Pilots who scout land, film, or carry small loads far from a road fly by the picture from an on-board camera. They need a 10-inch long-range FPV quadcopter that lifts a useful load and flies home. After a crash it must be mended at the field with what fits in a pocket. They bring their own battery packs and straps, and buy spares wherever they can, so the common fittings must suit.

The maker is a small machining and sheet-cutting shop. It has no equipment for laying up or curing composites, and new tooling may cost at most €40,000. Assembly is by hand.

| Subject | Target or limit |
|---|---|
| Volume | 2,000 a year |
| Propeller size | 10 inch |
| Payload | 3 kg, strapped on, besides a 1.3 kg pack |
| Thrust when fully laden | at least 1.8 times the weight, at 13,000 rpm |
| Burst load on the structure, each rotor | 38 N thrust, 0.6 N m |
| Mass without pack | at most 1,100 g |
| Area swept by the propellers | within 650 x 650 mm |
| Hover without payload | at least 20 min on 8 Ah |
| Camera angle | level to 35° up, set by hand |
| Use | outdoors, dry weather, dust, up to 40 °C |
| Repair | one rotor's broken support mended with hex keys, no soldering |
| Factory cost | about €450 without pack |

It must accept:
- six-cell packs, 22.2 V nominal, with XT60 plugs
- spare motors with four M3 holes on a 19 mm circle
- propellers for a 5 mm shaft with M5 thread
- control boards with M3 holes on a 30.5 mm square
- 19 mm wide cameras with two M2 threads, 5.5 mm apart, on each side
- video antennas with SMA connectors

## Design

**What each rotor has to lift**

I allow 1.03 kg for the aircraft. With the 1.3 kg pack and 3 kg payload it weighs 5.33 kg, or 52.3 N, so each rotor hovers at 13.1 N. The thrust target asks for 23.5 N from each at 13,000 rpm. The structure must also stand the 38 N burst.

Two blades or three is the first choice. With a thrust coefficient of about 0.115, a three-blade 10 x 5 inch propeller gives 0.115 × 1.2 × 216.7² × 0.254⁴ = 27 N. Two blades of the same shape would give about 18 N, only 1.4 times the laden weight. Three blades it is.

**Keeping the blades off the body**

Fore and aft, the rotor axes stand 281 mm apart, which leaves 27 mm between the tips. The body lies between the left and right discs. A 281 mm square would leave about 9 mm between the blades and the tail posts. At 318 mm across, the gap is about 27 mm. The discs then sweep 535 x 572 mm.

**Arms that can be changed at the field**

A one-piece cross is simple, but one broken arm scraps it and everything must come off. A moulded hollow frame needs lay-up equipment that the shop lacks. I use four separate arms, clamped between two 3 mm plates. All four are one shape, turned over for the other diagonal, so one spare fits any corner and one cutting program serves.

The arm is 13 mm wide and 7 mm thick. The clamp ends 172 mm from the motor's axis, so 38 N gives 6.5 N m there, or 62 MPa. In 3K twill carbon-epoxy sheet at 60 GPa the motor rises 2.9 mm. A 5 mm arm would rise 8 mm. Aluminium of the same section is about as stiff, but the free lengths of four arms would weigh some 70 g more.

Each arm has two root screws, only 12.4 mm apart. A sideways knock at the motor therefore loads each of them about fourteen times over. A 2 mm carbon brace on each side ties the front arm to the rear one and shares such knocks. It is too thin to help against thrust, so the arm is sized without it. Its screws sit in lugs beside the 13 mm strip, and their holes take nothing from the arm's section.

**A bay between two plates**

Eight bought 35 mm standoffs carry a 2 mm deck for the pack; the €450 aim favours them over milled side walls. The stack screws end 8 mm below it, which leaves a way for wires. All the frame plates are drilled and routed from bought sheet, with rounded inside corners for the cutter. That needs no moulds. A die-cut 3 mm rubber pad keeps the pack 1.35 mm above the deck screws' heads.

**Motors built round a bought stator**

The propeller sits directly on the motor. At 13,000 rpm it takes an estimated 0.41 N m. The laden hover needs 0.41 × 13.1 / 27 = 0.20 N m. A 31 x 15 mm stator wound for 900 rpm/V gives 0.0106 N m per ampere: 0.3 N m lasting at 28 A, and 0.6 N m for ten seconds at 58 A. So hover is continuous, while 13,000 rpm is for climbs. Unloaded, 22.2 V would turn it at 20,000 rpm.

Complete motors could be bought. The metalwork is turning and milling, which is this shop's trade, so stators, magnets, bearings and small fittings come from outside, and the rest is made here. Base and cap are aluminium 7075, turned and then milled. The flux ring is turned mild steel, because it must carry the magnets' field. The shaft is 420 stainless steel, hardened and ground for its bearings.

Two 685 bearings stand 16.5 mm apart between centres. Thrust pulls the bell upward. What the upper bearing's light press fits don't hold goes through the foot screw and O-ring into the lower bearing and a shoulder in the base. That shoulder has 19 mm² of face, so even the full 38 N presses on it with only 2 MPa.

The propellers are injection moulded in glass-filled nylon, two of each hand. That takes two moulds for 4,000 of each a year, still to be costed.

**Current and heat in still air**

The discs stop 32 mm from the centre line, so no propeller blows through the bay. One four-channel speed controller drives all the motors. Each channel has its own current shunt. The model holds only the sum, to 240 A; a limit of 45 A a motor, or 180 A in all, isn't in it yet. A finned aluminium sink lies over its upper transistors, and copper in the board draws heat from the lower ones. The flight controller sits above, on the same four screws, 30.5 mm apart, and on soft grommets.

Battery leads are 12 AWG. Three 18 AWG leads run along each arm under an extruded polycarbonate channel. The wires of camera, video transmitter and satellite receiver are twisted by unit and tied to the waist standoffs, away from the blades.

**Camera at the nose, antennas at the tail**

Two carbon side plates stand in slots in the main plate and deck. The camera turns on one pair of M2 screws, and a second pair in curved slots clamps it and stops it at 0° and 40°. The lens stays behind the plates' front edges throughout.

One soft TPU moulding carries the satellite receiver, the video antenna's jack and the T-shaped radio antenna. It slides over the tail standoffs and the deck traps it, so it needs no screws.

**Order of building and mending**

The bells are balanced first and the motors built on the bench. Then come the clamped arms, standoffs and braces, the motors, the speed controller with its soldered leads, the sink and the flight controller. Capacitor, radios, tail and camera follow. The deck closes the bay, and pad and propellers go on last.

To change an arm, the pilot peels off the lead cover and takes out four motor screws, two brace screws and two root screws. With the remaining clamp screws slackened, the arm slides out. The motor stays wired.

**Against the brief**

Besides the open sums and tests below, three matters hold up the model's release: legs for a payload under the belly, the 45 A limit, and the test that sets when the controller cuts back.

- **Volume, 2,000 a year:** not shown. Shop hours for 8,000 motors and 26,000 plates a year have to be worked out.
- **10-inch propellers:** met, 254 mm.
- **Payload:** missed. The rotors should lift it, but under the belly it needs legs for a safe take-off.
- **Thrust:** to be tested. The estimate is 4 × 27 / 52.3 = 2.1 times the laden weight, or 4 × 27 / 53 = 2.0 if legs bring the aircraft to 1,100 g.
- **Burst load:** the arm is at 62 MPa, the bottom plate at an estimated 110 MPa, and the motor can deliver 0.6 N m for ten seconds, but is to be held to 0.48; whole frame and bearings to be tested.
- **Mass:** to be weighed. Drawn volumes, listed weights and cables add up to about 1,030 g, which leaves some 70 g for error and legs.
- **Swept area:** met, 535 x 572 mm within 650 x 650 mm.
- **Hover:** to be tested. An estimated 12 A for 2.25 kg makes 12.6 A for the drawn 2.33 kg, so 80% of 8 Ah lasts 30 min. At 1,100 g with legs, the 12 A grows by (2.4 / 2.25)^1.5 = 1.1, which leaves 29 min.
- **Camera angle:** met, 0 to 40° where 0 to 35° is asked.
- **Outdoor use at 40 °C:** to be tested, also in dust.
- **Arm repair:** met, eight screws out and no soldering. The cover needs fresh tape, and the screws fresh thread lock.
- **Common fittings:** met, all six: XT60 plug for six cells, 19 mm motor circle, 5 mm shaft with M5 thread, 30.5 mm board square, 19 mm camera with holes 5.5 mm apart, SMA jack.
- **Cost and tooling:** not costed. Parts and labour must be added up against €450, moulds and dies against €40,000. Routed sheet, one arm shape and bought standoffs serve both.

Some weak spots stay open. A ten-second burst at 58 A a motor would, by estimate, bring the hottest transistor almost to its 175 °C limit. A bench run needs a fan. As a failed transistor drops the aircraft, each motor must be held to 45 A, which makes about (45 / 58)² = 0.6 of the heat; 13,000 rpm takes an estimated 0.41 / 0.0106 = 39 A. The battery circuit has no fuse, as is usual on aircraft that a blown one would drop; the buyer must still be asked about it. Its 60 A plug may carry up to 240 A in bursts, or 180 A under the lower limit. The controller must also cut back, though never below what the laden hover needs, before plug, transistors or motors overheat; after how long is still to be found by test. The motors are open to dust, and need screens over the openings in caps and bases if the dust test shows grit in the air gap. Taking a bell off costs a new upper bearing. The model has no legs: the aircraft stands on eight screw heads whose centres lie within about 73 x 39 mm, so a payload under the belly needs a stand or a held take-off. Blades so near the hands can cut, so legs under the arms, longer than the payload is deep, must replace both. Still to be worked out are their length, from the deepest payload that pilots carry, and a section and fixing that stand a landing at 5.4 kg within the 1,100 g limit.

design.py (build123d, millimetres) builds the pieces and their assembly, and ends with product, the parts list, where each made piece names the folder of its shop programs. Part 1 of 3:

FILE: design.py
"""Braced 10 inch long-range FPV quadcopter, as sold, without its battery. The nose points to +x."""
import math

from build123d import *


YEARLY = 2000
CARBON_SHEET = "3K twill carbon-epoxy sheet"  # every frame plate; at 60 GPa an arm gives 2.9 mm under full thrust, at 62 MPa, and rings at 49 Hz
LAMINATE = "phenolic laminate"

# Rotor axes
MOTOR_X, MOTOR_Y = 140.5, 159
ARM_ANGLE = 53  # from the centre line
CORNERS = {"front left": (1, 1), "front right": (1, -1), "rear right": (-1, -1), "rear left": (-1, 1)}
BLADE_ANGLES = (43, 73, 111.5, 11.5)
BELL_ANGLES = (38, 6, 30, 60)

# Layers, from the floor up
CAP_HEAD = 3  # the aircraft stands on the heads of its arm screws
PLATE_T, ARM_T, DECK_T, BRACE_T, SIDE_T = 3, 7, 2, 2, 2
FRONT_LIP_T, REAR_LIP_T = 2.5, 1.5
STANDOFF_L = 35
BOTTOM_Z = CAP_HEAD
ARM_Z = BOTTOM_Z + PLATE_T
MIDDLE_Z = ARM_Z + ARM_T
BAY_Z = MIDDLE_Z + PLATE_T
DECK_Z = BAY_Z + STANDOFF_L
TOP_Z = DECK_Z + DECK_T

# Holes and their patterns
M3, M2 = 3, 2
M3_CLEAR, M2_CLEAR, PRESS_NUT_HOLE = 3.2, 2.2, 4.2
NOSE_POST, WAIST_POST, TAIL_POST = (75.5, 16.25), (36.5, 10.25), (-94, 9.5)
ROOT_NUT = (28.5, 19.7)
PRESS_NUT_D, PRESS_NUT_H, PRESS_NUT_KNURL = 5.56, 1.5, 4.28  # broaching nut KF2-M3; its knurl is drawn as a plain, tight shank
STACK_PITCH = 30.5  # the 30.5 x 30.5 M3 flight stack pattern
VTX_X, VTX_PITCH = -68, 20  # the 20 x 20 M2 transmitter pattern, inside a spare 30.5 one
MOTOR_PCD, MOTOR_OPENING = 19, 8  # the "19 x 19" M3 motor pattern, a cross on a 19 mm circle

# Arm: origin on the motor's axis, x outward along it, the lug on +y. Corners are (x, y, radius).
ARM_W = 13
LUG_X, LUG_Y, LUG_PITCH = -60, 8.5, 8
ARM_LUG = [(LUG_X - 13, ARM_W / 2, 3), (LUG_X - 7, 12.5, 3), (LUG_X + 7, 12.5, 3), (LUG_X + 13, ARM_W / 2, 3)]
ARM_PAD = [(-17, ARM_W / 2, 15), (-7, 11.5, 8), (9, 11.5, 8), (15, 7, 6), (26, 0, 4)]  # with a bumper tip
ARM_ROOT = [(41.5, 16.7, 3), (41.5, 4.5, 3), (37, 0.1, 2), (20, 0.1, 2), (20, 19, 3), (27, 24.5, 3), (31.5, 25.2, 3)]  # in the frame's x and y

# Plates: the left half of each outline, tail to nose
TAIL = [(-90, 0, 3), (-92.5, 5, 1.5), (-100.5, 7.5, 1.2), (-96, 13, 3)]
NOSE = [(66.5, 15.5, 2), (71.5, 21.5, 3), (81.5, 18.5, 10), (88.5, 9.5, 1.5), (78, 8.5, 4), (77.5, 0, 0)]
DECK_WAIST = [(-46, 14.3, 3), (-42, 16.4, 3), (-34.5, 16.4, 3), (-31, 14, 2)]
DECK_EDGE = [*TAIL, (-84.5, 15, 2), (-80.5, 11.5, 4), *DECK_WAIST, (29.5, 14, 2), (32.5, 16.4, 3), (38, 16.4, 3), (41, 15.8, 3), *NOSE]
DECK_REAR_SLOT = [(-73.5, 0, 3), (-71.5, 5.4, 1.5), (-49, 5.4, 1.5), (-45.5, 0, 2)]
DECK_FRONT_SLOT = [(41.5, 0, 1.5), (45.5, 3.9, 1.5), (63, 3.9, 1.5), (66.8, 0, 1.5)]
DECK_EYE_X, DECK_EYE_D = -82, 7.5
DECK_TIE_Y, DECK_TIE_L = 6.2, 3.4
SLOT_W, TAB_RELIEF, TAB_NOSE = 2.4, 2.1, 0.6  # a slot takes a 2 mm tab or a cable tie
EDGE_BREAK = 0.3
LOBE = [(21, 20.3, 4), (29.5, 25.6, 2), (42.5, 18, 3)]
CHIN = [(69.5, 15.5, 2), (74.5, 21.3, 3), (83, 18, 8)]
MIDDLE_WAIST = [*[(-x, y, r) for x, y, r in LOBE[::-1]], *LOBE]
MIDDLE_EDGE = [(-97, 0, 0), (-97, 4.5, 1.5), (-100.5, 7.5, 1.2), TAIL[3], (-89.5, 13.5, 2), (-86, 18.3, 3), (-80, 18.3, 2), (-77, 15, 3), (-59, 15, 3), (-56, 18.3, 2),
               *MIDDLE_WAIST[:-1], (41, 18, 3), (42.5, 16, 2), *CHIN, *NOSE[3:]]
MIDDLE_VENTS = [(VTX_X, 14, 10), (0, 18, 12)]  # x, length, width
BOTTOM_EDGE = [(-38, 0, 4), (-42.5, 5, 3), *MIDDLE_WAIST, (42.5, 5, 3), (38, 0, 4)]
BOTTOM_VENT, STACK_ACCESS = 16, 4
FRONT_LIP_EDGE = [(76, 0, 0), (76, 7, 3), *CHIN, NOSE[3], (84, 6, 4), (83, 0, 0)]
REAR_LIP_EDGE = [*MIDDLE_EDGE[:4], (-89, 13.5, 2), (-87, 6, 3), (-87, 0, 0)]

# Brace
BRACE_Y, BRACE_W = 109.5, 7.8
BRACE_EDGE = [(0, BRACE_Y + BRACE_W, 0), (51, BRACE_Y + BRACE_W, 20), (103.5, 124.6, 2), (106, 120, 2), (97.5, 108, 2), (93.5, 108, 1.5), (92, BRACE_Y, 1.5), (0, BRACE_Y, 0)]
BRACE_WINDOW = [(62, 114.3, 1.5), (88.7, 114.3, 1.5), (94, 122, 1.8), (62, 117.5, 1.5)]

# Battery pad
PAD_T = 3  # the pack lies 1.35 above the deck screws' heads
PAD_WINDOW_R, PAD_EYE = 0.5, 6.2
PAD_EDGE = [(-40.5, 0, 1), (-44, 5.6, 1), (-63.5, 5.6, 2), (-63.5, 12, 3), *DECK_WAIST, (30.5, 14, 1), (30.5, 11, 1), (15.5, 0, 1)]
PAD_WINDOWS = [[(-36, 1.8), (-19.5, 1.8), (-29.5, 8.8)], [(-25.5, 9.6), (-16, 2.8), (-7.5, 9.6)], [(-12.3, 1.8), (-2.3, 1.8), (-2.3, 9.8)],
               [(1, 1.8), (10.5, 1.8), (1, 9.8)], [(6, 9.6), (14, 2.8), (23, 9.6)]]

# Standoff, M3 at both ends
STANDOFF_D, STANDOFF_THREAD, M3_CORE = 6, 10, 2.5

# Camera and its side plates, for the 19 mm micro size
CAMERA_W, CAMERA_TILT, CAMERA_RANGE = 19, 10, 40
CAMERA_PIVOT = (70.5, 0, 32)
CAMERA_BACK, CAMERA_FRONT, CAMERA_NECK, LENS_FRONT, LENS_D = -5, 7, 11, 21, 14
CAMERA_SCREWS = (0, 5.5)  # the pivot, and above it one that runs in a curved slot
CAMERA_TAP, SMALL_WASHER_T = 4.5, 0.5
SIDE_Y = CAMERA_W / 2 + SIDE_T / 2
SIDE_TABS = [(47.5, 2.8), (74.5, 4)]  # x, length
SIDE_EDGE = [(43, BAY_Z, 1), (84, BAY_Z, 4), (96, 27, 6), (96, 40, 6), (84, DECK_Z, 4), (43, DECK_Z, 1), (43, 45, 3), (49, 39, 4), (49, 28, 4), (43, 22, 3)]  # heights
SIDE_WINDOW = [(55, 22, 2), (65, 22, 2), (62, 33.5, 6), (65, 45, 2), (55, 45, 2)]

# Motor, 3115
BASE_D, BASE_T, BASE_SCALLOP, BASE_SCALLOP_AT = 32, 5, 12, 15.5
TUBE_D, TUBE_SHOULDER_D, TUBE_TOP = 13.96, 15.4, 24.5
BEARING_BORE, BEARING_D, BEARING_W, BEARING_RACE, BEARING_STOP = 5, 11, 5, 6.9, 9.8  # 685ZZ
BEARING_CLEARANCE = "radial MC5, 0.013 to 0.020"  # both rings of the upper bearing are pressed, which would close a normal clearance
BEARING_SEAT, BEARING_Z = BEARING_D - 0.01, (3, TUBE_TOP - BEARING_W)  # the middle of an M6 seat
STATOR_D, STATOR_BORE, STATOR_H, STATOR_Z, TEETH = 31, 14, 15, 9, 12
TOOTH_W, SHOE_T, SLOT_OPENING, YOKE_D, COIL_END = 2.6, 1, 1.6, 17, 2.3
BELL_D, RING_BORE, RING_Z, RING_TOP = 37.3, 34.1, 5.5, 27  # the 1.6 wall carries the warm magnets' flux at under 1.7 T
POLES, MAGNET_W, AIR_GAP, GLUE_GAP = 14, 5, 0.25, 0.02
COMB_H, COMB_SLOT, COMB_D = 2.5, MAGNET_W + 0.1, RING_BORE - 0.04  # teeth under the cap space the magnets, and lead the ring on
CAP_SPIGOT_D, CAP_SKIRT_BORE, CAP_CEILING, CAP_TOP, CAP_CHAMFER = RING_BORE + 0.05, 32.2, 27, 29.5, 0.6  # the spigot is 0.02 to 0.05 tight in the ring
CAP_BORE, CAP_BOSS_D, SEAT_D, SEAT_Z, NOTCH_FLOOR = 6, 12, 15, 30, 26.8
PUTTY_ARC, PUTTY_T, PUTTY_H = 20, 1, 2.5
SPOKES, WINDOW_IN, WINDOW_OUT, WINDOW_ARC, WINDOW_R = 5, 9, 16, 44, 1.2
NOTCH_TIP, NOTCH_ANGLE = 10.5, 44
SEAT_TEETH, SEAT_TOOTH = 30, 0.25
SHAFT_D, SHOULDER_D, COLLAR_D, COLLAR_T = 5, 6.8, 8, 1
LOWER_JOURNAL_D = BEARING_BORE - 0.01  # ground to h5: the lower inner ring slides on it, with 0.002 to 0.015 of play, and passes the O-ring's preload on
UPPER_JOURNAL_D, JOURNAL_STEP_Z = BEARING_BORE + 0.005, BEARING_Z[1] - 0.5  # ground to h5: a light press in the upper inner ring, 0.013 at most
SHAFT_SEAT_D, SHAFT_SEAT_TOP = 6.035, 29.5  # at its loosest the press fit holds 2.6 N m, and the lock nut drags 1.6 at most
SHAFT_FOOT, SHAFT_THREAD_Z, SHAFT_TOP, SHAFT_TAP, SHAFT_DRILL = 2.25, 36, 46, 6, 8  # the foot leaves the O-ring 0.75 of its 1 mm
CENTRE_D, CENTRE_DEEP = 2, 2
COLLAR_TOP = TUBE_TOP + COLLAR_T
STATOR_TOP = STATOR_Z + STATOR_H
COMB_Z = STATOR_TOP - COMB_H

# Propeller, 10 x 5 inch, three blades
PROP_D, PROP_PITCH, BLADES = 254, 127, 3
HUB_D, HUB_H, HUB_BORE, HUB_WEB = 18, 8, 5.05, 2
POCKET_AT, POCKET_W, POCKET_ARC = 5.6, 2.2, 50
BLADE_LAND, BLADE_TIP_R = 0.7, 5
# radius, leading edge, trailing edge, thickness
BLADE_ROWS = [(5.5, 6.4, -6.2, 3.8), (16, 8.6, -7.8, 3.4), (27, 10.4, -9.8, 3), (39, 11.6, -11.1, 2.6), (50, 12.2, -10.1, 2.3), (61, 12.4, -8.6, 2.1), (72, 12.2, -7.3, 1.9),
              (83, 11.7, -6, 1.8), (94, 10.7, -4.8, 1.6), (105, 9.2, -3.6, 1.4), (116, 7.1, -2.4, 1.2), (PROP_D / 2, 4, -1.3, 1.1)]
BLADE_HUMP = [(0, 0), (0.05, 0.45), (0.15, 0.82), (0.32, 1), (0.55, 0.85), (0.8, 0.43), (1, 0)]  # share of the chord, share of the thickness
NUT_FLANGE, NUT_FLATS, NUT_H, NUT_INSERT_D, NUT_INSERT_H, NUT_LIP = 11.8, 8, 7, 6.8, 1.3, 0.3  # DIN 6926 M5
NUT_THREAD = NUT_H - NUT_LIP - NUT_INSERT_H

# Covers over the motor leads
COVER_W, COVER_H, COVER_WALL, COVER_START, COVER_L = 11, 3.6, 1, -161, 130
SLEEVE_L, MOTOR_LEAD_D, LEAD_PITCH = 12, 2.3, 2.4

# Board stack
BOARD_T, GROMMET_HOLE, GROMMET_D, GROMMET_SHORT, GROMMET_LONG = 1.6, 4, 6, 2, 3
GROMMET_H = GROMMET_SHORT + BOARD_T + GROMMET_LONG
PLAIN_NUT_H = 2.4
GROMMET_Z = BAY_Z + PLAIN_NUT_H
ESC_Z = GROMMET_Z + GROMMET_SHORT
SINK_SIZE, SINK_BASE, SINK_FINS, SINK_FIN_T, SINK_FIN_H, SINK_PITCH = 36.5, 1.5, 8, 1, 4, 3.2  # the speed controller's heat sink, fins fore and aft
SINK_RELIEF_L, SINK_RELIEF_Y, SINK_RELIEF_R = 24, 16.5, 2.1  # clear of the motor leads' solder joints
GAP_PAD_L, GAP_PAD_W, STACK_SPACER_D, STACK_SPACER_L = 23, 7, 6, 5
SINK_Z = GROMMET_Z + GROMMET_H
STACK_TOP = SINK_Z + SINK_BASE + STACK_SPACER_L + GROMMET_H
FC_Z = STACK_TOP - GROMMET_SHORT - BOARD_T
ESC_EDGE = [(-29, 0, 0), (-29, 13, 2), (-19, 21, 2), (19, 21, 2), (26, 12.5, 2), (26, 0, 0)]
ESC_PHASE_X, ESC_PHASE_Y, ESC_PHASE_HOLE = (1.95, 5.85, 9.75), 19, 1.6
ESC_BATTERY_PAD, ESC_BATTERY_HOLE, ESC_CAPACITOR_PAD, ESC_CAPACITOR_HOLE = (-25, 7), 3.4, (-27.2, 2.5), 1.2
FC_SIZE, FC_CORNER, FC_PAD_PITCH, FC_PAD_LINE = 37, 3, 2.2, 17
FC_PADS = {"gps": [(FC_PAD_PITCH * (k - 4.5), -FC_PAD_LINE) for k in range(6)], "receiver": [(FC_PAD_PITCH * (k - 4.5), -FC_PAD_LINE) for k in range(6, 10)],
           "video": [(-FC_PAD_LINE, FC_PAD_PITCH * (k - 4.5)) for k in range(4)], "camera": [(FC_PAD_LINE, FC_PAD_PITCH * (k - 4.5)) for k in range(3)]}
FC_SPARE_PADS = [(5.5, FC_PAD_LINE), (8.3, FC_PAD_LINE)]  # for a buzzer
HARNESS_Y, HARNESS_WAYS, ESC_MOUTH, FC_MOUTH = 3, 8, 25.5, 18  # JST SH, 1 mm pitch
SOCKET_L, SOCKET_W, SOCKET_H, PLUG_L, PLUG_H, PLUG_GRIP = 4.3, 10, 2.9, 5, 1.9, 0.04
USB_X, USB_W, USB_H, USB_L = -1.5, 8.9, 3.2, 7.3  # USB type C
CAPACITOR_D, CAPACITOR_L, CAPACITOR_X, CAPACITOR_LEG, CAPACITOR_LEAD_D, CAPACITOR_TIE_X = 12.5, 20, -33, 0.6, 1.8, -46
CUSHION_L, CUSHION_W, CUSHION_T, CUSHION_SQUEEZE = 18, 10, 6, 0.5  # foam under the capacitor
CAPACITOR_Z = BAY_Z + CUSHION_T - CUSHION_SQUEEZE + CAPACITOR_D / 2

# Video transmitter and radio receiver
VTX_L, VTX_W, VTX_H, VTX_SPACER, VTX_RIBS, VTX_RIB_PITCH = 25.5, 41, 11, 3, 8, 2.4
VTX_NOTCH_W, VTX_NOTCH_DEEP, VTX_FLOOR = 14, 3, 5.5
VTX_Z = BAY_Z + VTX_SPACER
MMCX_X, MMCX_Y, MMCX_Z, MMCX_CUBE, MMCX_SLEEVE = VTX_X + 5, 23.8, VTX_Z + 3, 4, 15
RECEIVER_X, RECEIVER_SIZE = 53, (18, 11, 4)
UFL_AT, UFL_D, UFL_H, UFL_BARREL = (-7, 3.2, RECEIVER_SIZE[2]), 2, 1.4, 3.5  # its U.FL antenna socket

# Tail holder with the satellite receiver and both antennas
HOLDER_WALL, HOLDER_DRAFT, SLEEVE_D = 2.5, 1, 9.6
TRAY_BACK, TRAY_FRONT, TRAY_W, TRAY_H, TRAY_RIM = -139.5, -108, 28.6, 10, 1.5
GPS_X, GPS_SIZE, GPS_T, PATCH_SIZE, PATCH_T = -126, 22, 4.5, 18, 4
GPS_Z = BAY_Z + TRAY_H - HOLDER_WALL - GPS_T
GPS_EXIT_X, GPS_EXIT_W, BARB, BARB_W = -120.5, 8, 0.6, 10
HOOD_W, HOOD_H = 22, 26
SMA_AT, SMA_RISE, SMA_D, SMA_FLATS = (-107.5, 0, 35), 35, 6.35, 8  # SMA bulkhead jack, 1/4-36
SMA_HOLE, SMA_OUT, SMA_IN, SMA_NUT, SMA_PLUG = 6.5, 7.5, 7, 1.6, 9
SMA_HEX, SMA_CHEEKS = 3, SMA_FLATS + 0.1  # two cheeks behind the wall hold the jack by its flats
SLEEVE_MOUTH, SLEEVE_NECK = 6.25, 5.9  # the bores over the tail standoffs
STEM_D, STEM_PATH = 3.6, [(-139, 1, 63), (-161, 7.5, 88), (-175, 12, 107)]
HEAD_D, HEAD_L, HEAD_RIM, HEAD_WAY = 15.5, 15, 1.4, (-0.27, 0.08, 0.96)
BAR_X, BAR_W, BAR_T, BAR_L, BAR_TIE_Y = -106, 5, 3, 43, 18.5
DIPOLE_Y, DIPOLE_HUB_D, DIPOLE_HUB_L, DIPOLE_ARM, DIPOLE_D = 10, 5, 26, 81, 1.8
DIPOLE_KNEE, DIPOLE_SWEEP, DIPOLE_LIFT, DIPOLE_CAP_D, DIPOLE_CAP_L = 26, 10, 8, 3.2, 16
DIPOLE_Z = BAY_Z - DIPOLE_HUB_D / 2
TIE_W, TIE_T, TIE_HEAD = 2.5, 1, (3.8, 3.4, 3.8)

# XT60 battery plug
XT60_W, XT60_T, XT60_L, XT60_HOOD, XT60_PITCH, XT60_PIN, XT60_WELL = 15.8, 8.2, 16, 7, 7.2, 3.5, 7.5
XT60_AT, XT60_RISE, XT60_YAW, BATTERY_LEAD_D = (-111.5, 1.5, 56), 58, 7, 4.5
XT60_RIBS, XT60_RIB_PITCH = 8, 1.2

# Ties on the waist standoffs: the battery leads climb past the rear left one, and the thin wires fall past the right ones
LEAD_TIE_Z, WIRE_TIE_Z, LEAD_CLIMB = 40, 38, 34
TIE_TILT = (90 - LEAD_CLIMB) / 2  # half way between the standoff's direction and the leads'
WIRE_D, TWIST = 0.9, 24  # each unit's wires are twisted together

# Plugs in the camera, transmitter and both receivers, JST SH: each port is the mouth, with z pointing out
WIRE_PITCH, PLUG_OUT = 1, 1.2
RECEIVER_PORT = Plane((-RECEIVER_SIZE[0] / 2, -2.4, 2), x_dir=(0, -1, 0), z_dir=(-1, 0, 0)).location
CAMERA_PORT = Plane((CAMERA_BACK, 4, 5), x_dir=(0, 1, 0), z_dir=(-1, 0, 0)).location
VTX_PORT = Plane((0.5, -VTX_W / 2, 3), x_dir=(1, 0, 0), z_dir=(0, -1, 0)).location
GPS_PORT = Plane((GPS_EXIT_X - GPS_X, -GPS_SIZE / 2, 2), x_dir=(1, 0, 0), z_dir=(0, -1, 0)).location

UP = (Align.CENTER, Align.CENTER, Align.MIN)
DOWN = (Align.CENTER, Align.CENTER, Align.MAX)


def pair(x, y):
    return [(x, y), (x, -y)]


def four(x, y):
    return [(sx * x, sy * y) for sx, sy in CORNERS.values()]


def arm_place(sx, sy):
    """On an arm's upper face at the motor's axis, x pointing outward."""
    heading = math.degrees(math.atan2(sy * math.sin(math.radians(ARM_ANGLE)), sx * math.cos(math.radians(ARM_ANGLE))))
    return Pos(sx * MOTOR_X, sy * MOTOR_Y, MIDDLE_Z) * Rot(0, 0, heading)


def point(place, x=0, y=0, z=0):
    return tuple((place * Pos(x, y, z)).position)


def on_arm(x, y):
    """A place of the frame, as the front left arm has it."""
    return point(arm_place(1, 1).inverse(), x, y)[:2]


POSTS = [*pair(*NOSE_POST), *four(*WAIST_POST), *pair(*TAIL_POST)]
STACK_HOLES = four(STACK_PITCH / 2, STACK_PITCH / 2)
VTX_HOLES = four(VTX_PITCH / 2, VTX_PITCH / 2)
LUG_HOLES = [(LUG_X + side * LUG_PITCH / 2, LUG_Y) for side in (1, -1)]
BRACE_HOLES = [(side * x, y) for side in (1, -1) for x, y, _ in (point(arm_place(1, 1), *hole) for hole in LUG_HOLES)]
MOTOR_HOLES = four(*[MOTOR_PCD / 2 * math.sin(math.radians(45))] * 2)
SMA_WAY = (-math.cos(math.radians(SMA_RISE)), 0, math.sin(math.radians(SMA_RISE)))
SMA_FACE = Plane(SMA_AT, x_dir=(0, 1, 0), z_dir=SMA_WAY)


def blend(before, corner, after, radius):
    """Start, middle and end of the arc that rounds a corner."""
    back, on = (before - corner).normalized(), (after - corner).normalized()
    half = math.radians(back.get_angle(on)) / 2
    reach = radius / math.tan(half)
    return corner + back * reach, corner + (back + on).normalized() * (radius / math.sin(half) - radius), corner + on * reach


def outline(corners):
    """A flat face through corners (x, y, radius)."""
    spots = [Vector(x, y) for x, y, _ in corners]
    arcs = [blend(spots[k - 1], spots[k], spots[(k + 1) % len(spots)], r) if r else (spots[k],) * 3 for k, (_, _, r) in enumerate(corners)]
    edges = []
    for last, arc, (_, _, r) in zip(arcs[-1:] + arcs, arcs, corners):
        edges.append(Edge.make_line(last[2], arc[0]))
        if r:
            edges.append(Edge.make_three_point_arc(*arc))
    face = Face(Wire(edges))
    return face if face.normal_at().Z > 0 else -face


def both_sides(half):
    """The whole of an outline that is symmetric about x; square ends on the centre line drop out."""
    return [c for c in half if c[1] or c[2]] + [(x, -y, r) for x, y, r in half[::-1] if y]


def tab_slots():
    """Centred on the camera plates, with 0.2 of play on each side of a tab."""
    with BuildSketch() as slots:
        for x, length in SIDE_TABS:
            with Locations(*pair(x, SIDE_Y)):
                SlotCenterToCenter(length - 2 * (SLOT_W - SIDE_T), SLOT_W)
    return slots.sketch


def countersunk(shape, top):
    """What a 45 degree chamfer takes from the upper edges of the openings in shape."""
    with BuildPart() as cones:
        extrude([Pos(0, 0, top - EDGE_BREAK) * face for face in shape.faces()], amount=EDGE_BREAK, dir=(0, 0, 1), taper=-45)
    return cones.part


def drill_point(diameter):
    return diameter / 2 / math.tan(math.radians(59))


# Frame


def make_arm():
    root = [(*on_arm(x, y), r) for x, y, r in ARM_ROOT]
    root[0], root[-1] = (root[0][0], -ARM_W / 2, root[0][2]), (root[-1][0], ARM_W / 2, root[-1][2])
    with BuildPart() as arm:
        with BuildSketch():
            add(outline([*root, *ARM_LUG, *both_sides(ARM_PAD)]))
        extrude(amount=ARM_T)
        with Locations(*MOTOR_HOLES, *LUG_HOLES, on_arm(*WAIST_POST), on_arm(*ROOT_NUT)):
            Hole(M3_CLEAR / 2)
        Hole(MOTOR_OPENING / 2)
    return arm.part


def make_brace():
    with BuildPart() as brace:
        with BuildSketch():
            add(outline(BRACE_EDGE[1:-1] + [(-x, y, r) for x, y, r in BRACE_EDGE[-2:0:-1]]))
            for side in (1, -1):
                add(outline([(side * x, y, r) for x, y, r in BRACE_WINDOW]), mode=Mode.SUBTRACT)
        extrude(amount=BRACE_T)
        with Locations(*BRACE_HOLES):
            Hole(PRESS_NUT_HOLE / 2)
    return brace.part


def make_bottom_plate():
    with BuildPart() as plate:
        with BuildSketch():
            add(outline(both_sides(BOTTOM_EDGE)))
        extrude(amount=PLATE_T)
        with Locations(*four(*WAIST_POST), *four(*ROOT_NUT)):
            Hole(M3_CLEAR / 2)
        with Locations(*STACK_HOLES):
            Hole(STACK_ACCESS / 2)
        Hole(BOTTOM_VENT / 2)
    return plate.part


def make_middle_plate():
    slots = tab_slots()
    lead_ins = countersunk(slots, PLATE_T)
    with BuildPart() as plate:
        with BuildSketch():
            add(outline(both_sides(MIDDLE_EDGE)))
            add(slots, mode=Mode.SUBTRACT)
            for x, length, width in MIDDLE_VENTS:
                with Locations((x, 0)):
                    RectangleRounded(length, width, 3, mode=Mode.SUBTRACT)
            with Locations(*pair(CAPACITOR_TIE_X, CAPACITOR_D / 2 + TIE_T / 2)):
                SlotCenterToCenter(TIE_W, SLOT_W, mode=Mode.SUBTRACT)
        extrude(amount=PLATE_T)
        add(lead_ins, mode=Mode.SUBTRACT)
        with Locations(*POSTS, *STACK_HOLES, *[(VTX_X + x, y) for x, y in STACK_HOLES]):
            Hole(M3_CLEAR / 2)
        with Locations(*four(*ROOT_NUT)):
            Hole(PRESS_NUT_HOLE / 2)
        with Locations(*[(VTX_X + x, y) for x, y in VTX_HOLES]):
            Hole(M2_CLEAR / 2)
    return plate.part


def make_deck():
    """Drawn upside down, as it is cut."""
    slots = tab_slots()
    lead_ins = countersunk(slots, DECK_T)
    with BuildPart() as deck:
        with BuildSketch():
            add(outline(both_sides(DECK_EDGE)))
            for slot in (DECK_REAR_SLOT, DECK_FRONT_SLOT):
                add(outline(both_sides(slot)), mode=Mode.SUBTRACT)
            add(slots, mode=Mode.SUBTRACT)
            with Locations(*pair(DECK_EYE_X, DECK_TIE_Y)):
                SlotOverall(DECK_TIE_L, SLOT_W, mode=Mode.SUBTRACT)
        extrude(amount=DECK_T)
        add(lead_ins, mode=Mode.SUBTRACT)
        with Locations(*POSTS):
            Hole(M3_CLEAR / 2)
        with Locations((DECK_EYE_X, 0)):
            Hole(DECK_EYE_D / 2)
    return deck.part


def lip_plate(edge, post, thickness):
    with BuildPart() as lip:
        with BuildSketch():
            add(outline(both_sides(edge)))
        extrude(amount=thickness)
        with Locations(*pair(*post)):
            Hole(M3_CLEAR / 2)
    return lip.part


def make_front_lip():
    return lip_plate(FRONT_LIP_EDGE, NOSE_POST, FRONT_LIP_T)


def make_rear_lip():
    return lip_plate(REAR_LIP_EDGE, TAIL_POST, REAR_LIP_T)


def make_camera_plate():
    """Drawn flat: y is the height above the floor."""
    with BuildPart() as plate:
        with BuildSketch() as shape:
            add(outline(SIDE_EDGE))
            for x, length in SIDE_TABS:
                with Locations((x, BAY_Z), (x, DECK_Z)):
                    RectangleRounded(length, 2 * DECK_T, TAB_NOSE)
                with Locations(*[(x + side * (length + TAB_RELIEF) / 2, z) for side in (1, -1) for z in (BAY_Z, DECK_Z)]):
                    Circle(TAB_RELIEF / 2, mode=Mode.SUBTRACT)  # relief for the cutter at the tab's root
            add(outline(SIDE_WINDOW), mode=Mode.SUBTRACT)
            with Locations((CAMERA_PIVOT[0], CAMERA_PIVOT[2])):
                SlotArc(Edge.make_circle(CAMERA_SCREWS[1], start_angle=91, end_angle=89 + CAMERA_RANGE), M2_CLEAR, mode=Mode.SUBTRACT)
        extrude(shape.sketch, amount=SIDE_T)
        with Locations((CAMERA_PIVOT[0], CAMERA_PIVOT[2])):
            Hole(M2_CLEAR / 2)
    return plate.part


def make_standoff():
    with BuildPart() as standoff:
        Cylinder(STANDOFF_D / 2, STANDOFF_L, align=UP)
        chamfer(standoff.edges().filter_by(GeomType.CIRCLE), EDGE_BREAK)
        with Locations((0, 0, 0), (0, 0, STANDOFF_L)):
            Cylinder(M3 / 2, 2 * STANDOFF_THREAD, mode=Mode.SUBTRACT)
    return standoff.part


def make_battery_pad():
    """The sheet is bought with a fine pimpled face, which is drawn plain."""
    with BuildPart() as pad:
        with BuildSketch():
            add(outline(both_sides(PAD_EDGE)))
            for window in PAD_WINDOWS:
                for side in (1, -1):
                    add(outline([(x, side * y, PAD_WINDOW_R) for x, y in window]), mode=Mode.SUBTRACT)
            with Locations(*pair(-WAIST_POST[0], WAIST_POST[1])):
                Circle(PAD_EYE / 2, mode=Mode.SUBTRACT)
        extrude(amount=PAD_T)
    return pad.part


COVER_SECTION = [(-COVER_W / 2, 0), (-COVER_W / 2, COVER_H - 0.8), (-COVER_W / 2 + 0.8, COVER_H), (COVER_W / 2 - 0.8, COVER_H), (COVER_W / 2, COVER_H - 0.8), (COVER_W / 2, 0),
                 (COVER_W / 2 - COVER_WALL, 0), (COVER_W / 2 - COVER_WALL, COVER_H - COVER_WALL - 0.3), (COVER_W / 2 - COVER_WALL - 0.3, COVER_H - COVER_WALL),
                 (-COVER_W / 2 + COVER_WALL + 0.3, COVER_H - COVER_WALL), (-COVER_W / 2 + COVER_WALL, COVER_H - COVER_WALL - 0.3), (-COVER_W / 2 + COVER_WALL, 0)]


def make_lead_cover():
    with BuildPart() as cover:
        with BuildSketch(Plane.YZ):
            Polygon(*COVER_SECTION, align=None)
        extrude(amount=COVER_L, dir=(1, 0, 0))
    return cover.part


def make_lead_sleeve():
    with BuildPart() as sleeve:
        with BuildSketch(Plane.YZ):
            with Locations((0, LEAD_PITCH / 2 + 0.3)):
                SlotCenterToCenter(2 * LEAD_PITCH + 0.6, LEAD_PITCH + 0.6)
                SlotCenterToCenter(2 * LEAD_PITCH + 0.6, LEAD_PITCH, mode=Mode.SUBTRACT)
        extrude(amount=SLEEVE_L)
    return sleeve.part


# Motor

BASE_PROFILE = [(BEARING_SEAT / 2 + EDGE_BREAK, 0), (BASE_D / 2 - EDGE_BREAK, 0), (BASE_D / 2, EDGE_BREAK), (BASE_D / 2, BASE_T - EDGE_BREAK), (BASE_D / 2 - EDGE_BREAK, BASE_T),
                (TUBE_SHOULDER_D / 2, BASE_T), (TUBE_SHOULDER_D / 2, STATOR_Z), (TUBE_D / 2, STATOR_Z), (TUBE_D / 2, TUBE_TOP - EDGE_BREAK), (TUBE_D / 2 - EDGE_BREAK, TUBE_TOP),
                (BEARING_SEAT / 2 + EDGE_BREAK, TUBE_TOP), (BEARING_SEAT / 2, TUBE_TOP - EDGE_BREAK), (BEARING_SEAT / 2, BEARING_Z[1]), (BEARING_STOP / 2, BEARING_Z[1]),
                (BEARING_STOP / 2, BEARING_Z[0] + BEARING_W), (BEARING_SEAT / 2, BEARING_Z[0] + BEARING_W), (BEARING_SEAT / 2, EDGE_BREAK)]
CAP_FOOT = [(COMB_D / 2 - EDGE_BREAK, COMB_Z), (COMB_D / 2, COMB_Z + EDGE_BREAK), (COMB_D / 2, STATOR_TOP), (CAP_SPIGOT_D / 2, STATOR_TOP + EDGE_BREAK),
            (CAP_SPIGOT_D / 2, RING_TOP), (BELL_D / 2, RING_TOP)]
CAP_CROWN = [(BELL_D / 2, CAP_TOP - CAP_CHAMFER), (BELL_D / 2 - CAP_CHAMFER, CAP_TOP), (SEAT_D / 2 + SEAT_Z - CAP_TOP, CAP_TOP), (SEAT_D / 2, SEAT_Z)]
CAP_PROFILE = [*CAP_FOOT, *CAP_CROWN, (CAP_BORE / 2, SEAT_Z), (CAP_BORE / 2, COLLAR_TOP + EDGE_BREAK), (CAP_BORE / 2 + EDGE_BREAK, COLLAR_TOP), (CAP_BOSS_D / 2, COLLAR_TOP),
               (CAP_BOSS_D / 2, CAP_CEILING), (CAP_SKIRT_BORE / 2, CAP_CEILING), (CAP_SKIRT_BORE / 2, COMB_Z)]
JOURNAL_PROFILE = [(LOWER_JOURNAL_D / 2 - EDGE_BREAK, SHAFT_FOOT), (LOWER_JOURNAL_D / 2, SHAFT_FOOT + EDGE_BREAK), (LOWER_JOURNAL_D / 2, JOURNAL_STEP_Z - EDGE_BREAK),
                   (UPPER_JOURNAL_D / 2, JOURNAL_STEP_Z), (UPPER_JOURNAL_D / 2, TUBE_TOP)]
SHAFT_PROFILE = [(SHOULDER_D / 2, TUBE_TOP), (SHOULDER_D / 2, TUBE_TOP + 0.2), (COLLAR_D / 2, TUBE_TOP + 0.5), (COLLAR_D / 2, COLLAR_TOP), (SHAFT_SEAT_D / 2, COLLAR_TOP),
                 (SHAFT_SEAT_D / 2, SHAFT_SEAT_TOP), (SHAFT_D / 2, SEAT_Z - 0.1), (SHAFT_D / 2, SHAFT_TOP - 0.5), (SHAFT_D / 2 - 0.5, SHAFT_TOP)]


def make_motor_base():
    with BuildPart() as base:
        with BuildSketch(Plane.XZ):
            Polygon(*BASE_PROFILE, align=None)
        revolve(axis=Axis.Z)
        with PolarLocations(BASE_SCALLOP_AT, 4):
            Cylinder(BASE_SCALLOP / 2, BASE_T, align=UP, mode=Mode.SUBTRACT)  # air and the leads pass here
        with Locations(*MOTOR_HOLES):
            Cylinder(M3 / 2, BASE_T, align=UP, mode=Mode.SUBTRACT)
    return base.part


def cap_window():
    """One air window, between two forked spokes."""
    with BuildSketch() as window:
        Circle(WINDOW_OUT)
        Circle(WINDOW_IN, mode=Mode.SUBTRACT)
        Polygon((0, 0), (BELL_D, -BELL_D * math.tan(math.radians(WINDOW_ARC / 2))), (BELL_D, BELL_D * math.tan(math.radians(WINDOW_ARC / 2))), align=None, mode=Mode.INTERSECT)
        fillet(window.vertices(), WINDOW_R)
    return window.sketch


def cap_notch():
    """The vee in a spoke's fork, open to the rim."""
    end = BELL_D / 2 + 4
    spread = (end - NOTCH_TIP + WINDOW_R) * math.tan(math.radians(NOTCH_ANGLE / 2))
    return outline([(NOTCH_TIP - WINDOW_R, 0, WINDOW_R), (end, -spread, WINDOW_R), (end, spread, WINDOW_R)])


def make_motor_cap():
    window, notch = cap_window(), cap_notch()
    with BuildSketch() as openings:
        with PolarLocations(0, SPOKES):
            add(notch)
        with PolarLocations(0, SPOKES, 180 / SPOKES):
            add(window)
    chamfers = countersunk(openings.sketch, CAP_TOP)
    with BuildPart() as groove:
        with BuildSketch(Plane.YZ.offset(CAP_BORE / 2 - 0.1)):
            Polygon((0, SEAT_Z - SEAT_TOOTH), (SEAT_TOOTH + 0.01, SEAT_Z + 0.01), (-SEAT_TOOTH - 0.01, SEAT_Z + 0.01), align=None)
        extrude(amount=(SEAT_D - CAP_BORE) / 2 + 1, dir=(1, 0, 0))
    with BuildPart() as cap:
        with BuildSketch(Plane.XZ):
            Polygon(*CAP_PROFILE, align=None)
        revolve(axis=Axis.Z)
        with BuildSketch(Plane.XY.offset(NOTCH_FLOOR)):
            add(openings.sketch)
        extrude(amount=SEAT_Z - NOTCH_FLOOR, mode=Mode.SUBTRACT)
        add(chamfers, mode=Mode.SUBTRACT)
        with Locations((0, 0, COMB_Z)):
            with PolarLocations(COMB_D / 2, POLES):
                Box(COMB_SLOT, COMB_SLOT, COMB_H, align=UP, mode=Mode.SUBTRACT)
        with PolarLocations(0, SEAT_TEETH):  # serrations bite the propeller's hub
            add(groove.part, mode=Mode.SUBTRACT)
    return cap.part


def make_flux_ring():
    with BuildPart() as ring:
        with BuildSketch(Plane.XY.offset(RING_Z)):
            Circle(BELL_D / 2)
            Circle(RING_BORE / 2, mode=Mode.SUBTRACT)
        extrude(amount=RING_TOP - RING_Z)
        chamfer(ring.edges().group_by(Axis.Z)[0].sort_by(SortBy.RADIUS)[-1], EDGE_BREAK)
        chamfer(ring.edges().group_by(Axis.Z)[-1].sort_by(SortBy.RADIUS)[0], EDGE_BREAK)
    return ring.part


def make_motor_shaft():
    """A shoulder rests on the upper bearing's inner ring and a collar carries the cap; M3 in the foot, M5 x 0.8 for the propeller nut."""
    centre = [(CENTRE_D / 2, SHAFT_TOP), (CENTRE_D / 2, SHAFT_TOP - CENTRE_DEEP), (0, SHAFT_TOP - CENTRE_DEEP - drill_point(CENTRE_D))]
    hole = [(0, SHAFT_FOOT + SHAFT_DRILL + drill_point(M3_CORE)), (M3_CORE / 2, SHAFT_FOOT + SHAFT_DRILL), (M3_CORE / 2, SHAFT_FOOT + SHAFT_TAP),
            (M3 / 2, SHAFT_FOOT + SHAFT_TAP), (M3 / 2, SHAFT_FOOT)]
    with BuildPart() as shaft:
        with BuildSketch(Plane.XZ):
            Polygon(*JOURNAL_PROFILE, *SHAFT_PROFILE, *centre, *hole, align=None)
        revolve(axis=Axis.Z)
    return shaft.part


def make_magnet():
    with BuildPart() as magnet:
        with BuildSketch(Plane.XY.offset(STATOR_Z)):
            Circle(RING_BORE / 2 - GLUE_GAP)
            Circle(STATOR_D / 2 + AIR_GAP, mode=Mode.SUBTRACT)
            Rectangle(RING_BORE, MAGNET_W, align=(Align.MIN, Align.CENTER), mode=Mode.INTERSECT)
        extrude(amount=STATOR_H)
    return magnet.part


def make_balancing_putty():
    """Pressed into the ring's mouth; how much and where is what the balancer reads for each bell."""
    with BuildPart() as putty:
        with BuildSketch(Plane.XZ):
            with Locations((RING_BORE / 2, RING_Z + EDGE_BREAK)):
                Rectangle(PUTTY_T, PUTTY_H, align=(Align.MAX, Align.MIN))
        revolve(axis=Axis.Z, revolution_arc=PUTTY_ARC)
    return putty.part


def make_stator_core():
    with BuildPart() as core:
        with BuildSketch(Plane.XY.offset(STATOR_Z)):
            Circle(STATOR_D / 2)
            Circle(STATOR_D / 2 - SHOE_T, mode=Mode.SUBTRACT)
            with PolarLocations(STATOR_D / 2, TEETH, 180 / TEETH):
                Rectangle(4 * SHOE_T, SLOT_OPENING, mode=Mode.SUBTRACT)
            with PolarLocations(STATOR_D / 4, TEETH):
                Rectangle(STATOR_D / 2 - SHOE_T, TOOTH_W)
            Circle(YOKE_D / 2)
            Circle(STATOR_BORE / 2, mode=Mode.SUBTRACT)
        extrude(amount=STATOR_H)
    return core.part


def make_stator_windings():
    """Twelve coils, and the ring of links that joins them into three phases."""
    with BuildPart() as coil:
        for radius, width in ((YOKE_D / 2 + 0.2, 4.3), (STATOR_D / 2 - SHOE_T - 0.5, 6.4)):
            with BuildSketch(Plane.YZ.offset(radius)):
                with Locations((0, STATOR_Z + STATOR_H / 2)):
                    RectangleRounded(width, STATOR_H + 2 * COIL_END, 2)
        loft()
        with Locations((0, 0, STATOR_Z)):
            Box(STATOR_D, TOOTH_W, STATOR_H, align=UP, mode=Mode.SUBTRACT)
    with BuildPart() as windings:
        with BuildSketch(Plane.XY.offset(STATOR_Z - COIL_END - 0.2)):
            Circle(YOKE_D / 2 + 3.5)
            Circle(YOKE_D / 2 + 2, mode=Mode.SUBTRACT)
        extrude(amount=1.2)
        with PolarLocations(0, TEETH):
            add(coil.part)
    return windings.part


def sleeve(outside, bore, length):
    with BuildPart() as tube:
        Cylinder(outside / 2, length, align=UP)
        Hole(bore / 2)
    return tube.part


def make_bearing_inner():
    return sleeve(BEARING_RACE, BEARING_BORE, BEARING_W)


def make_bearing_outer():
    with BuildPart() as ring:
        Cylinder(BEARING_D / 2, BEARING_W, align=UP)
        Hole(BEARING_RACE / 2 + 0.1)
        with Locations((0, 0, 0), (0, 0, BEARING_W)):
            Cylinder(BEARING_STOP / 2 - 0.3, 0.6, mode=Mode.SUBTRACT)  # the shields lie below the faces
    return ring.part


def make_o_ring():
    with BuildPart() as ring:
        Torus(SHAFT_D / 2 + 0.5, 0.5)
    return ring.part


# Propellers


def blade_slope(radius):
    """The blade follows the pitch helix, and flattens toward the hub."""
    return min(PROP_PITCH / (2 * math.pi * radius), 0.29 + 0.0065 * radius)


def blade_section(radius, lead, trail, thickness, hand):
    def spot(share, lift):
        y = lead + (trail - lead) * share
        return Vector(radius, hand * y, HUB_H / 2 + y * blade_slope(radius) + lift)

    hump = thickness - BLADE_LAND
    back = [spot(s, BLADE_LAND / 2 + 0.85 * hump * t) for s, t in BLADE_HUMP]
    face = [spot(s, -BLADE_LAND / 2 - 0.15 * hump * t) for s, t in BLADE_HUMP]
    shares = [s for s, _ in BLADE_HUMP]
    return Face(Wire([Edge.make_spline(back, parameters=shares), Edge.make_line(back[-1], face[-1]), Edge.make_spline(face, parameters=shares), Edge.make_line(face[0], back[0])]))


def propeller(hand):
    """hand 1 turns anticlockwise seen from above, -1 clockwise."""
    tip, lead, trail, _ = BLADE_ROWS[-1]
    with BuildPart() as blade:
        loft([blade_section(*row, hand) for row in BLADE_ROWS])
        with BuildSketch():  # rounds the tip's leading corner
            with Locations((tip - BLADE_TIP_R - 0.1, hand * (lead - BLADE_TIP_R + 1.4))):
                Polygon((0, 0), (2 * BLADE_TIP_R, 0), (2 * BLADE_TIP_R, hand * 2 * BLADE_TIP_R), (1.5, hand * 2 * BLADE_TIP_R), align=None)
                Circle(BLADE_TIP_R + 0.15, mode=Mode.SUBTRACT)
        extrude(amount=HUB_H, dir=(0, 0, 1), mode=Mode.SUBTRACT)
    with BuildPart() as prop:
        Cone(HUB_D / 2, HUB_D / 2 - 0.1, HUB_H, align=UP)
        with PolarLocations(0, BLADES):
            add(blade.part)
        for face in (Plane.XY, Plane.XY.offset(HUB_H).reverse()):  # cored from both sides, down to a web
            with BuildSketch(face):
                for k in range(BLADES):
                    SlotArc(Edge.make_circle(POCKET_AT, start_angle=360 / BLADES * (k + 0.5) - POCKET_ARC / 2, end_angle=360 / BLADES * (k + 0.5) + POCKET_ARC / 2), POCKET_W)
            extrude(amount=(HUB_H - HUB_WEB) / 2, mode=Mode.SUBTRACT)
        Hole(HUB_BORE / 2)
    return prop.part


def make_propeller_ccw():
    return propeller(1)


def make_propeller_cw():
    return propeller(-1)


def make_propeller_nut():
    with BuildPart() as nut:
        with BuildSketch():
            RegularPolygon(NUT_FLATS / 2, 6, major_radius=False)
        extrude(amount=NUT_H - 2)
        with BuildSketch(Plane.XZ):
            Polygon((0, 0), (NUT_FLANGE / 2, 0), (NUT_FLANGE / 2, 1), (NUT_FLATS / 2 - 0.2, 2), (NUT_FLATS / 2 - 0.2, NUT_H - 0.5), (NUT_FLATS / 2 - 0.7, NUT_H), (0, NUT_H), align=None)
        revolve(axis=Axis.Z)
        with Locations((0, 0, NUT_H)):
            CounterBoreHole(SHAFT_D / 2, NUT_INSERT_D / 2 - NUT_LIP, NUT_LIP)
        with Locations((0, 0, NUT_THREAD)):
            Cylinder(NUT_INSERT_D / 2, NUT_INSERT_H, align=UP, mode=Mode.SUBTRACT)  # the lip is rolled over the insert
    return nut.part


def make_propeller_nut_insert():
    return sleeve(NUT_INSERT_D, SHAFT_D, NUT_INSERT_H)


# Boards and what they carry


def board(edge):
    with BuildPart() as blank:
        with BuildSketch():
            add(outline(edge))
        extrude(amount=BOARD_T)
        with Locations(*STACK_HOLES):
            Hole(GROMMET_HOLE / 2)
    return blank.part


def make_speed_controller():
    blank = board(both_sides(ESC_EDGE))
    with BuildPart() as controller:
        add(blank)
        with Locations(*[spot for x in ESC_PHASE_X for spot in four(x, ESC_PHASE_Y)]):
            Hole(ESC_PHASE_HOLE / 2)
        with Locations(*pair(*ESC_BATTERY_PAD)):
            Hole(ESC_BATTERY_HOLE / 2)
        with Locations(*pair(*ESC_CAPACITOR_PAD)):
            Hole(ESC_CAPACITOR_HOLE / 2)
    return controller.part


def sink_section():
    """The corners of the extrusion, as (y, z)."""
    half, top, fins = SINK_SIZE / 2, SINK_BASE + SINK_FIN_H, [SINK_PITCH * ((SINK_FINS - 1) / 2 - k) for k in range(SINK_FINS)]
    comb = [(y + side * SINK_FIN_T / 2, z) for y in fins for side, z in ((1, SINK_BASE), (1, top), (-1, top), (-1, SINK_BASE))]
    return [(-half, 0), (half, 0), (half, SINK_BASE), *comb, (-half, SINK_BASE)]


def sink_relief():
    far = SINK_SIZE / 2 + 2 * SINK_RELIEF_R
    return outline([(side * SINK_RELIEF_L / 2, y, SINK_RELIEF_R) for side, y in ((-1, SINK_RELIEF_Y), (1, SINK_RELIEF_Y), (1, far), (-1, far))])


def make_heat_sink():
    with BuildPart() as sink:
        with BuildSketch(Plane.YZ):
            Polygon(*sink_section(), align=None)
        extrude(amount=SINK_SIZE / 2, both=True)
        with BuildSketch():
            with PolarLocations(0, 2):
                add(sink_relief())
        extrude(amount=SINK_BASE, mode=Mode.SUBTRACT)
        with Locations(*STACK_HOLES):
            Hole(M3_CLEAR / 2)
    return sink.part


def make_thermal_pad():
    """Drawn as cut: it fills the room between board and sink, and a row of MOSFETs squeezes it by a third."""
    with BuildPart() as pad:
        Box(GAP_PAD_L, GAP_PAD_W, GROMMET_LONG, align=DOWN)
    return pad.part


def make_stack_spacer():
    return sleeve(STACK_SPACER_D, M3_CLEAR, STACK_SPACER_L)


def make_flight_controller():
    return board([(x, y, FC_CORNER) for x, y in four(FC_SIZE / 2, FC_SIZE / 2)])


def make_grommet():
    with BuildPart() as grommet:
        Cylinder(GROMMET_D / 2, GROMMET_H, align=UP)
        chamfer(grommet.edges().filter_by(GeomType.CIRCLE), 0.5)
        with BuildSketch(Plane.XY.offset(GROMMET_SHORT)):
            Circle(GROMMET_D)
            Circle(GROMMET_HOLE / 2, mode=Mode.SUBTRACT)
        extrude(amount=BOARD_T, mode=Mode.SUBTRACT)
        Hole(M3 / 2 + 0.05)
    return grommet.part


def make_harness_socket():
    """The mouth is at x = 0 and faces +x; the plug's room lies off centre, which keys it."""
    with BuildPart() as socket:
        Box(SOCKET_L, SOCKET_W, SOCKET_H, align=(Align.MAX, Align.CENTER, Align.MIN))
        with Locations((0, 0, 0.6)):
            Box(2 * (SOCKET_L - 1), SOCKET_W - 1.4, PLUG_H, align=UP, mode=Mode.SUBTRACT)
    return socket.part


def make_harness_plug():
    with BuildPart() as plug:
        with Locations((1 - SOCKET_L, 0, 0.6)):
            Box(PLUG_L, SOCKET_W - 1.4 + PLUG_GRIP, PLUG_H, align=(Align.MIN, Align.CENTER, Align.MIN))
        with Locations((PLUG_L - SOCKET_L, 0, 0.6)):
            Box(1, SOCKET_W, PLUG_H, align=(Align.MIN, Align.CENTER, Align.MIN))  # ears to pull it by
    return plug.part


def wire_plug(port, grip=PLUG_GRIP):
    """A rib along one side keys it; the grip is what holds it in its socket."""
    width = (len(FC_PADS[port]) + 1) * WIRE_PITCH
    with BuildPart() as plug:
        with BuildSketch(Plane.XY.offset(PLUG_OUT)):
            Rectangle(width + grip, PLUG_H)
            with Locations((width / 2 - 1, PLUG_H / 2)):
                Rectangle(0.6, 0.6)
        extrude(amount=-PLUG_L)
    return plug.part


def make_camera_plug():
    return wire_plug("camera")


def make_transmitter_plug():
    return wire_plug("video")


def make_receiver_plug():
    return wire_plug("receiver")


def make_gps_plug():
    return wire_plug("gps")


def make_usb_socket():
    """The mouth is at y = 0 and faces +y."""
    with BuildPart() as socket:
        with BuildSketch(Plane.XZ):
            with Locations((0, USB_H / 2)):
                RectangleRounded(USB_W, USB_H, 1.2)
        extrude(amount=USB_L)
        with BuildSketch(Plane.XZ):
            with Locations((0, USB_H / 2)):
                RectangleRounded(USB_W - 0.6, USB_H - 0.6, 1)
                Rectangle(6.7, 0.7, mode=Mode.SUBTRACT)
        extrude(amount=USB_L - 1, mode=Mode.SUBTRACT)
    return socket.part

def make_capacitor():
    """Lies along -x from its sealed end; its legs are cropped, and soft leads are soldered on."""
    with BuildPart() as can:
        with BuildSketch(Plane.YZ):
            Circle(CAPACITOR_D / 2)
        extrude(amount=-CAPACITOR_L)
        fillet(can.edges().filter_by(GeomType.CIRCLE), 0.8)
        with BuildSketch(Plane.YZ):
            with Locations((ESC_CAPACITOR_PAD[1], 0), (-ESC_CAPACITOR_PAD[1], 0)):
                Circle(CAPACITOR_LEG / 2)
        extrude(amount=2)
    return can.part


def make_capacitor_cushion():
    with BuildPart() as cushion:
        Box(CUSHION_L, CUSHION_W, CUSHION_T, align=UP)
    return cushion.part


def cable_tie(inside, head_at):
    """Drawn closed round the corners inside, (x, y, radius), with its tail cut off."""
    with BuildPart() as tie:
        with BuildSketch():
            add(outline([(x + math.copysign(TIE_T, x), y + math.copysign(TIE_T, y), r + TIE_T) for x, y, r in inside]))
        extrude(amount=TIE_W / 2, both=True)
        with Locations(head_at):
            Box(*TIE_HEAD)
        with BuildSketch():
            add(outline(inside))
        extrude(amount=TIE_HEAD[2], both=True, mode=Mode.SUBTRACT)
    return tie.part


def make_capacitor_tie():
    r, under = CAPACITOR_D / 2, MIDDLE_Z - CAPACITOR_Z
    return cable_tie([(r, r, r - 0.01), (-r, r, r - 0.01), (-r, under, 0.1), (r, under, 0.1)], (0, r + TIE_HEAD[1] / 2))


def standoff_tie(leads):
    """Round a standoff on the x axis, and what passes it on its -x side; the head lies beside the standoff."""
    tilt, half = math.radians(TIE_TILT), (STANDOFF_D + leads) / 2
    across = STANDOFF_D / 2 / math.cos(tilt) + TIE_W / 2 * math.tan(tilt)
    return cable_tie([(x, y, 2.3) for x, y in four(half, across)], (half - STANDOFF_D / 2, across + TIE_HEAD[1] / 2))


def bundle(port):
    """The diameter of a port's wires, twisted together."""
    return WIRE_D + WIRE_D / math.sin(math.pi / len(FC_PADS[port]))


def make_lead_tie():
    return standoff_tie(2 * BATTERY_LEAD_D)


def make_camera_wire_tie():
    return standoff_tie(bundle("camera"))


def make_gps_wire_tie():
    return standoff_tie(bundle("gps"))


def antenna_tie(under):
    half = BAR_W / 2
    return cable_tie([(half, BAR_T, 0.1), (-half, BAR_T, 0.1), (-half, -under, half - 0.01), (half, -under, half - 0.01)], (-half - TIE_HEAD[0] / 2, 0.5))


def make_hub_tie():
    return antenna_tie(DIPOLE_HUB_D)


def make_whip_tie():
    return antenna_tie((DIPOLE_HUB_D + DIPOLE_D) / 2)


# Camera, radios and antennas


def make_camera_body():
    """The pivot is the y axis, and it looks along +x."""
    room = wire_plug("camera", 0)
    with BuildPart() as body:
        with BuildSketch(Plane.YZ.offset(CAMERA_BACK)):
            RectangleRounded(CAMERA_W, CAMERA_W, 2.5)
        extrude(amount=CAMERA_FRONT - CAMERA_BACK)
        with BuildSketch(Plane.YZ.offset(CAMERA_FRONT)):
            Circle(CAMERA_W / 2 - 0.3)
        extrude(amount=CAMERA_NECK - CAMERA_FRONT, taper=20)
        for side in (1, -1):
            with Locations(Plane.XZ.offset(side * CAMERA_W / 2)):
                with Locations(*[(0, z) for z in CAMERA_SCREWS]):
                    Cylinder(M2 / 2, 2 * CAMERA_TAP, mode=Mode.SUBTRACT)
        with Locations(CAMERA_PORT):
            add(room, mode=Mode.SUBTRACT)
    return body.part


def make_camera_lens():
    r = LENS_D / 2
    with BuildPart() as lens:
        with BuildSketch():
            Polygon((CAMERA_NECK, 0), (CAMERA_NECK, r + 0.6), (CAMERA_NECK + 3, r + 0.6), (CAMERA_NECK + 3, r - 1), (LENS_FRONT - 5, r - 1), (LENS_FRONT - 4, r),
                    (LENS_FRONT - 0.4, r), (LENS_FRONT, r - 0.4), (LENS_FRONT, 0), align=None)
        revolve(axis=Axis.X)
    return lens.part


def make_camera_glass():
    with BuildPart() as glass:
        with BuildSketch():
            with BuildLine():
                RadiusArc((LENS_FRONT, LENS_D / 2 - 1.5), (LENS_FRONT + 1.2, 0), 13.5)
                Polyline((LENS_FRONT + 1.2, 0), (LENS_FRONT, 0), (LENS_FRONT, LENS_D / 2 - 1.5))
            make_face()
        revolve(axis=Axis.X)
    return glass.part


def make_transmitter_case():
    x, y, room = VTX_L / 2, VTX_W / 2, wire_plug("video", 0)
    with BuildPart() as case:
        with BuildSketch():
            add(outline([(x, -y, 1.2), (x, y - 2.2, 0.5), (x - 2.2, y, 0.5), (-x, y, 1.2), (-x, -y, 1.2)]))
        extrude(amount=VTX_H)
        with Locations((0, 0, VTX_H)):
            with GridLocations(VTX_RIB_PITCH, 0, VTX_RIBS, 1):
                Box(0.8, VTX_W, 2, mode=Mode.SUBTRACT)
        with Locations((0, y, VTX_FLOOR)):
            Box(VTX_NOTCH_W, 2 * VTX_NOTCH_DEEP, VTX_H, align=UP, mode=Mode.SUBTRACT)
        with Locations(*VTX_HOLES):
            Cylinder(M2 / 2, 5, align=UP, mode=Mode.SUBTRACT)
        with Locations(Plane((MMCX_X - VTX_X, y, MMCX_Z - VTX_Z), z_dir=(0, 1, 0))):
            Cylinder(1.2, 3, align=DOWN, mode=Mode.SUBTRACT)  # MMCX socket
        with Locations(VTX_PORT):
            add(room, mode=Mode.SUBTRACT)
    return case.part


def make_transmitter_heat_sink():
    with BuildPart() as sink:
        with Locations((0, (VTX_W - VTX_NOTCH_DEEP) / 2, VTX_FLOOR)):
            Box(VTX_NOTCH_W, VTX_NOTCH_DEEP, 1, align=UP)
            with GridLocations(VTX_RIB_PITCH, 0, 5, 1):
                Box(1.1, VTX_NOTCH_DEEP, VTX_H - VTX_FLOOR - 1, align=UP)
    return sink.part


def make_mmcx_plug():
    """Angled: the pin points to -y, the crimp barrel to -x."""
    with BuildPart() as plug:
        Box(MMCX_CUBE, MMCX_CUBE - 0.4, MMCX_CUBE - 0.4)
        with Locations(Plane.XZ):
            Cylinder(1.6, MMCX_Y - VTX_W / 2, align=UP)
            Cylinder(1.2, MMCX_Y - VTX_W / 2 + 2.5, align=UP)
        with Locations(Plane.YZ):
            Cylinder(1.4, MMCX_CUBE / 2 + 6, align=DOWN)
    return plug.part


def make_mmcx_sleeve():
    with BuildPart() as shrink:
        with BuildSketch():
            Polygon((0, 1.4), (0, 1.8), (-9, 1.8), (-10.5, 1.5), (-MMCX_SLEEVE, 1.5), (-MMCX_SLEEVE, 0), (-6, 0), (-6, 1.4), align=None)
        revolve(axis=Axis.X)
    return shrink.part


def make_receiver():
    room = wire_plug("receiver", 0)
    with BuildPart() as receiver:
        Box(*RECEIVER_SIZE, align=UP)
        fillet(receiver.edges().filter_by(Axis.X), 1.2)
        with Locations(RECEIVER_PORT):
            add(room, mode=Mode.SUBTRACT)
        with Locations(UFL_AT):
            Hole(UFL_D / 2, UFL_H)
    return receiver.part


def make_ufl_plug():
    """The crimp barrel points to -x."""
    with BuildPart() as plug:
        Cylinder((UFL_D + PLUG_GRIP) / 2, UFL_H - 0.2, align=DOWN)
        with Locations((UFL_D / 2, 0, 0)):
            Box(UFL_D / 2 + UFL_BARREL, UFL_D, UFL_H, align=(Align.MAX, Align.CENTER, Align.MIN))
    return plug.part


def make_gps_board():
    room = wire_plug("gps", 0)
    with BuildPart() as module:
        with BuildSketch():
            RectangleRounded(GPS_SIZE, GPS_SIZE, 1)
        extrude(amount=GPS_T)
        with Locations(GPS_PORT):
            add(room, mode=Mode.SUBTRACT)
    return module.part


def make_gps_patch():
    with BuildPart() as patch:
        with BuildSketch(Plane.XY.offset(GPS_T)):
            RectangleRounded(PATCH_SIZE, PATCH_SIZE, 2)
        extrude(amount=PATCH_T)
    return patch.part


def drafted(back, front, width, height, radius=1, draft=HOLDER_DRAFT):
    """A block that stands on the holder's parting face and narrows upward."""
    lean = height * math.tan(math.radians(draft))
    with BuildPart() as block:
        for z, less in ((BAY_Z, 0), (BAY_Z + height, lean)):
            with BuildSketch(Plane.XY.offset(z)):
                with Locations(((back + front) / 2, 0)):
                    RectangleRounded(front - back - 2 * less, width - 2 * less, radius)
        loft(ruled=True)
    return block.part


def holder_posts(grow=0):
    """The sleeves round the tail standoffs, still solid."""
    with BuildPart() as posts:
        with Locations(*[(x, y, BAY_Z) for x, y in pair(*TAIL_POST)]):
            Cone(SLEEVE_D / 2 + grow, SLEEVE_D / 2 - 0.4 + grow, STANDOFF_L, align=UP)
    return posts.part
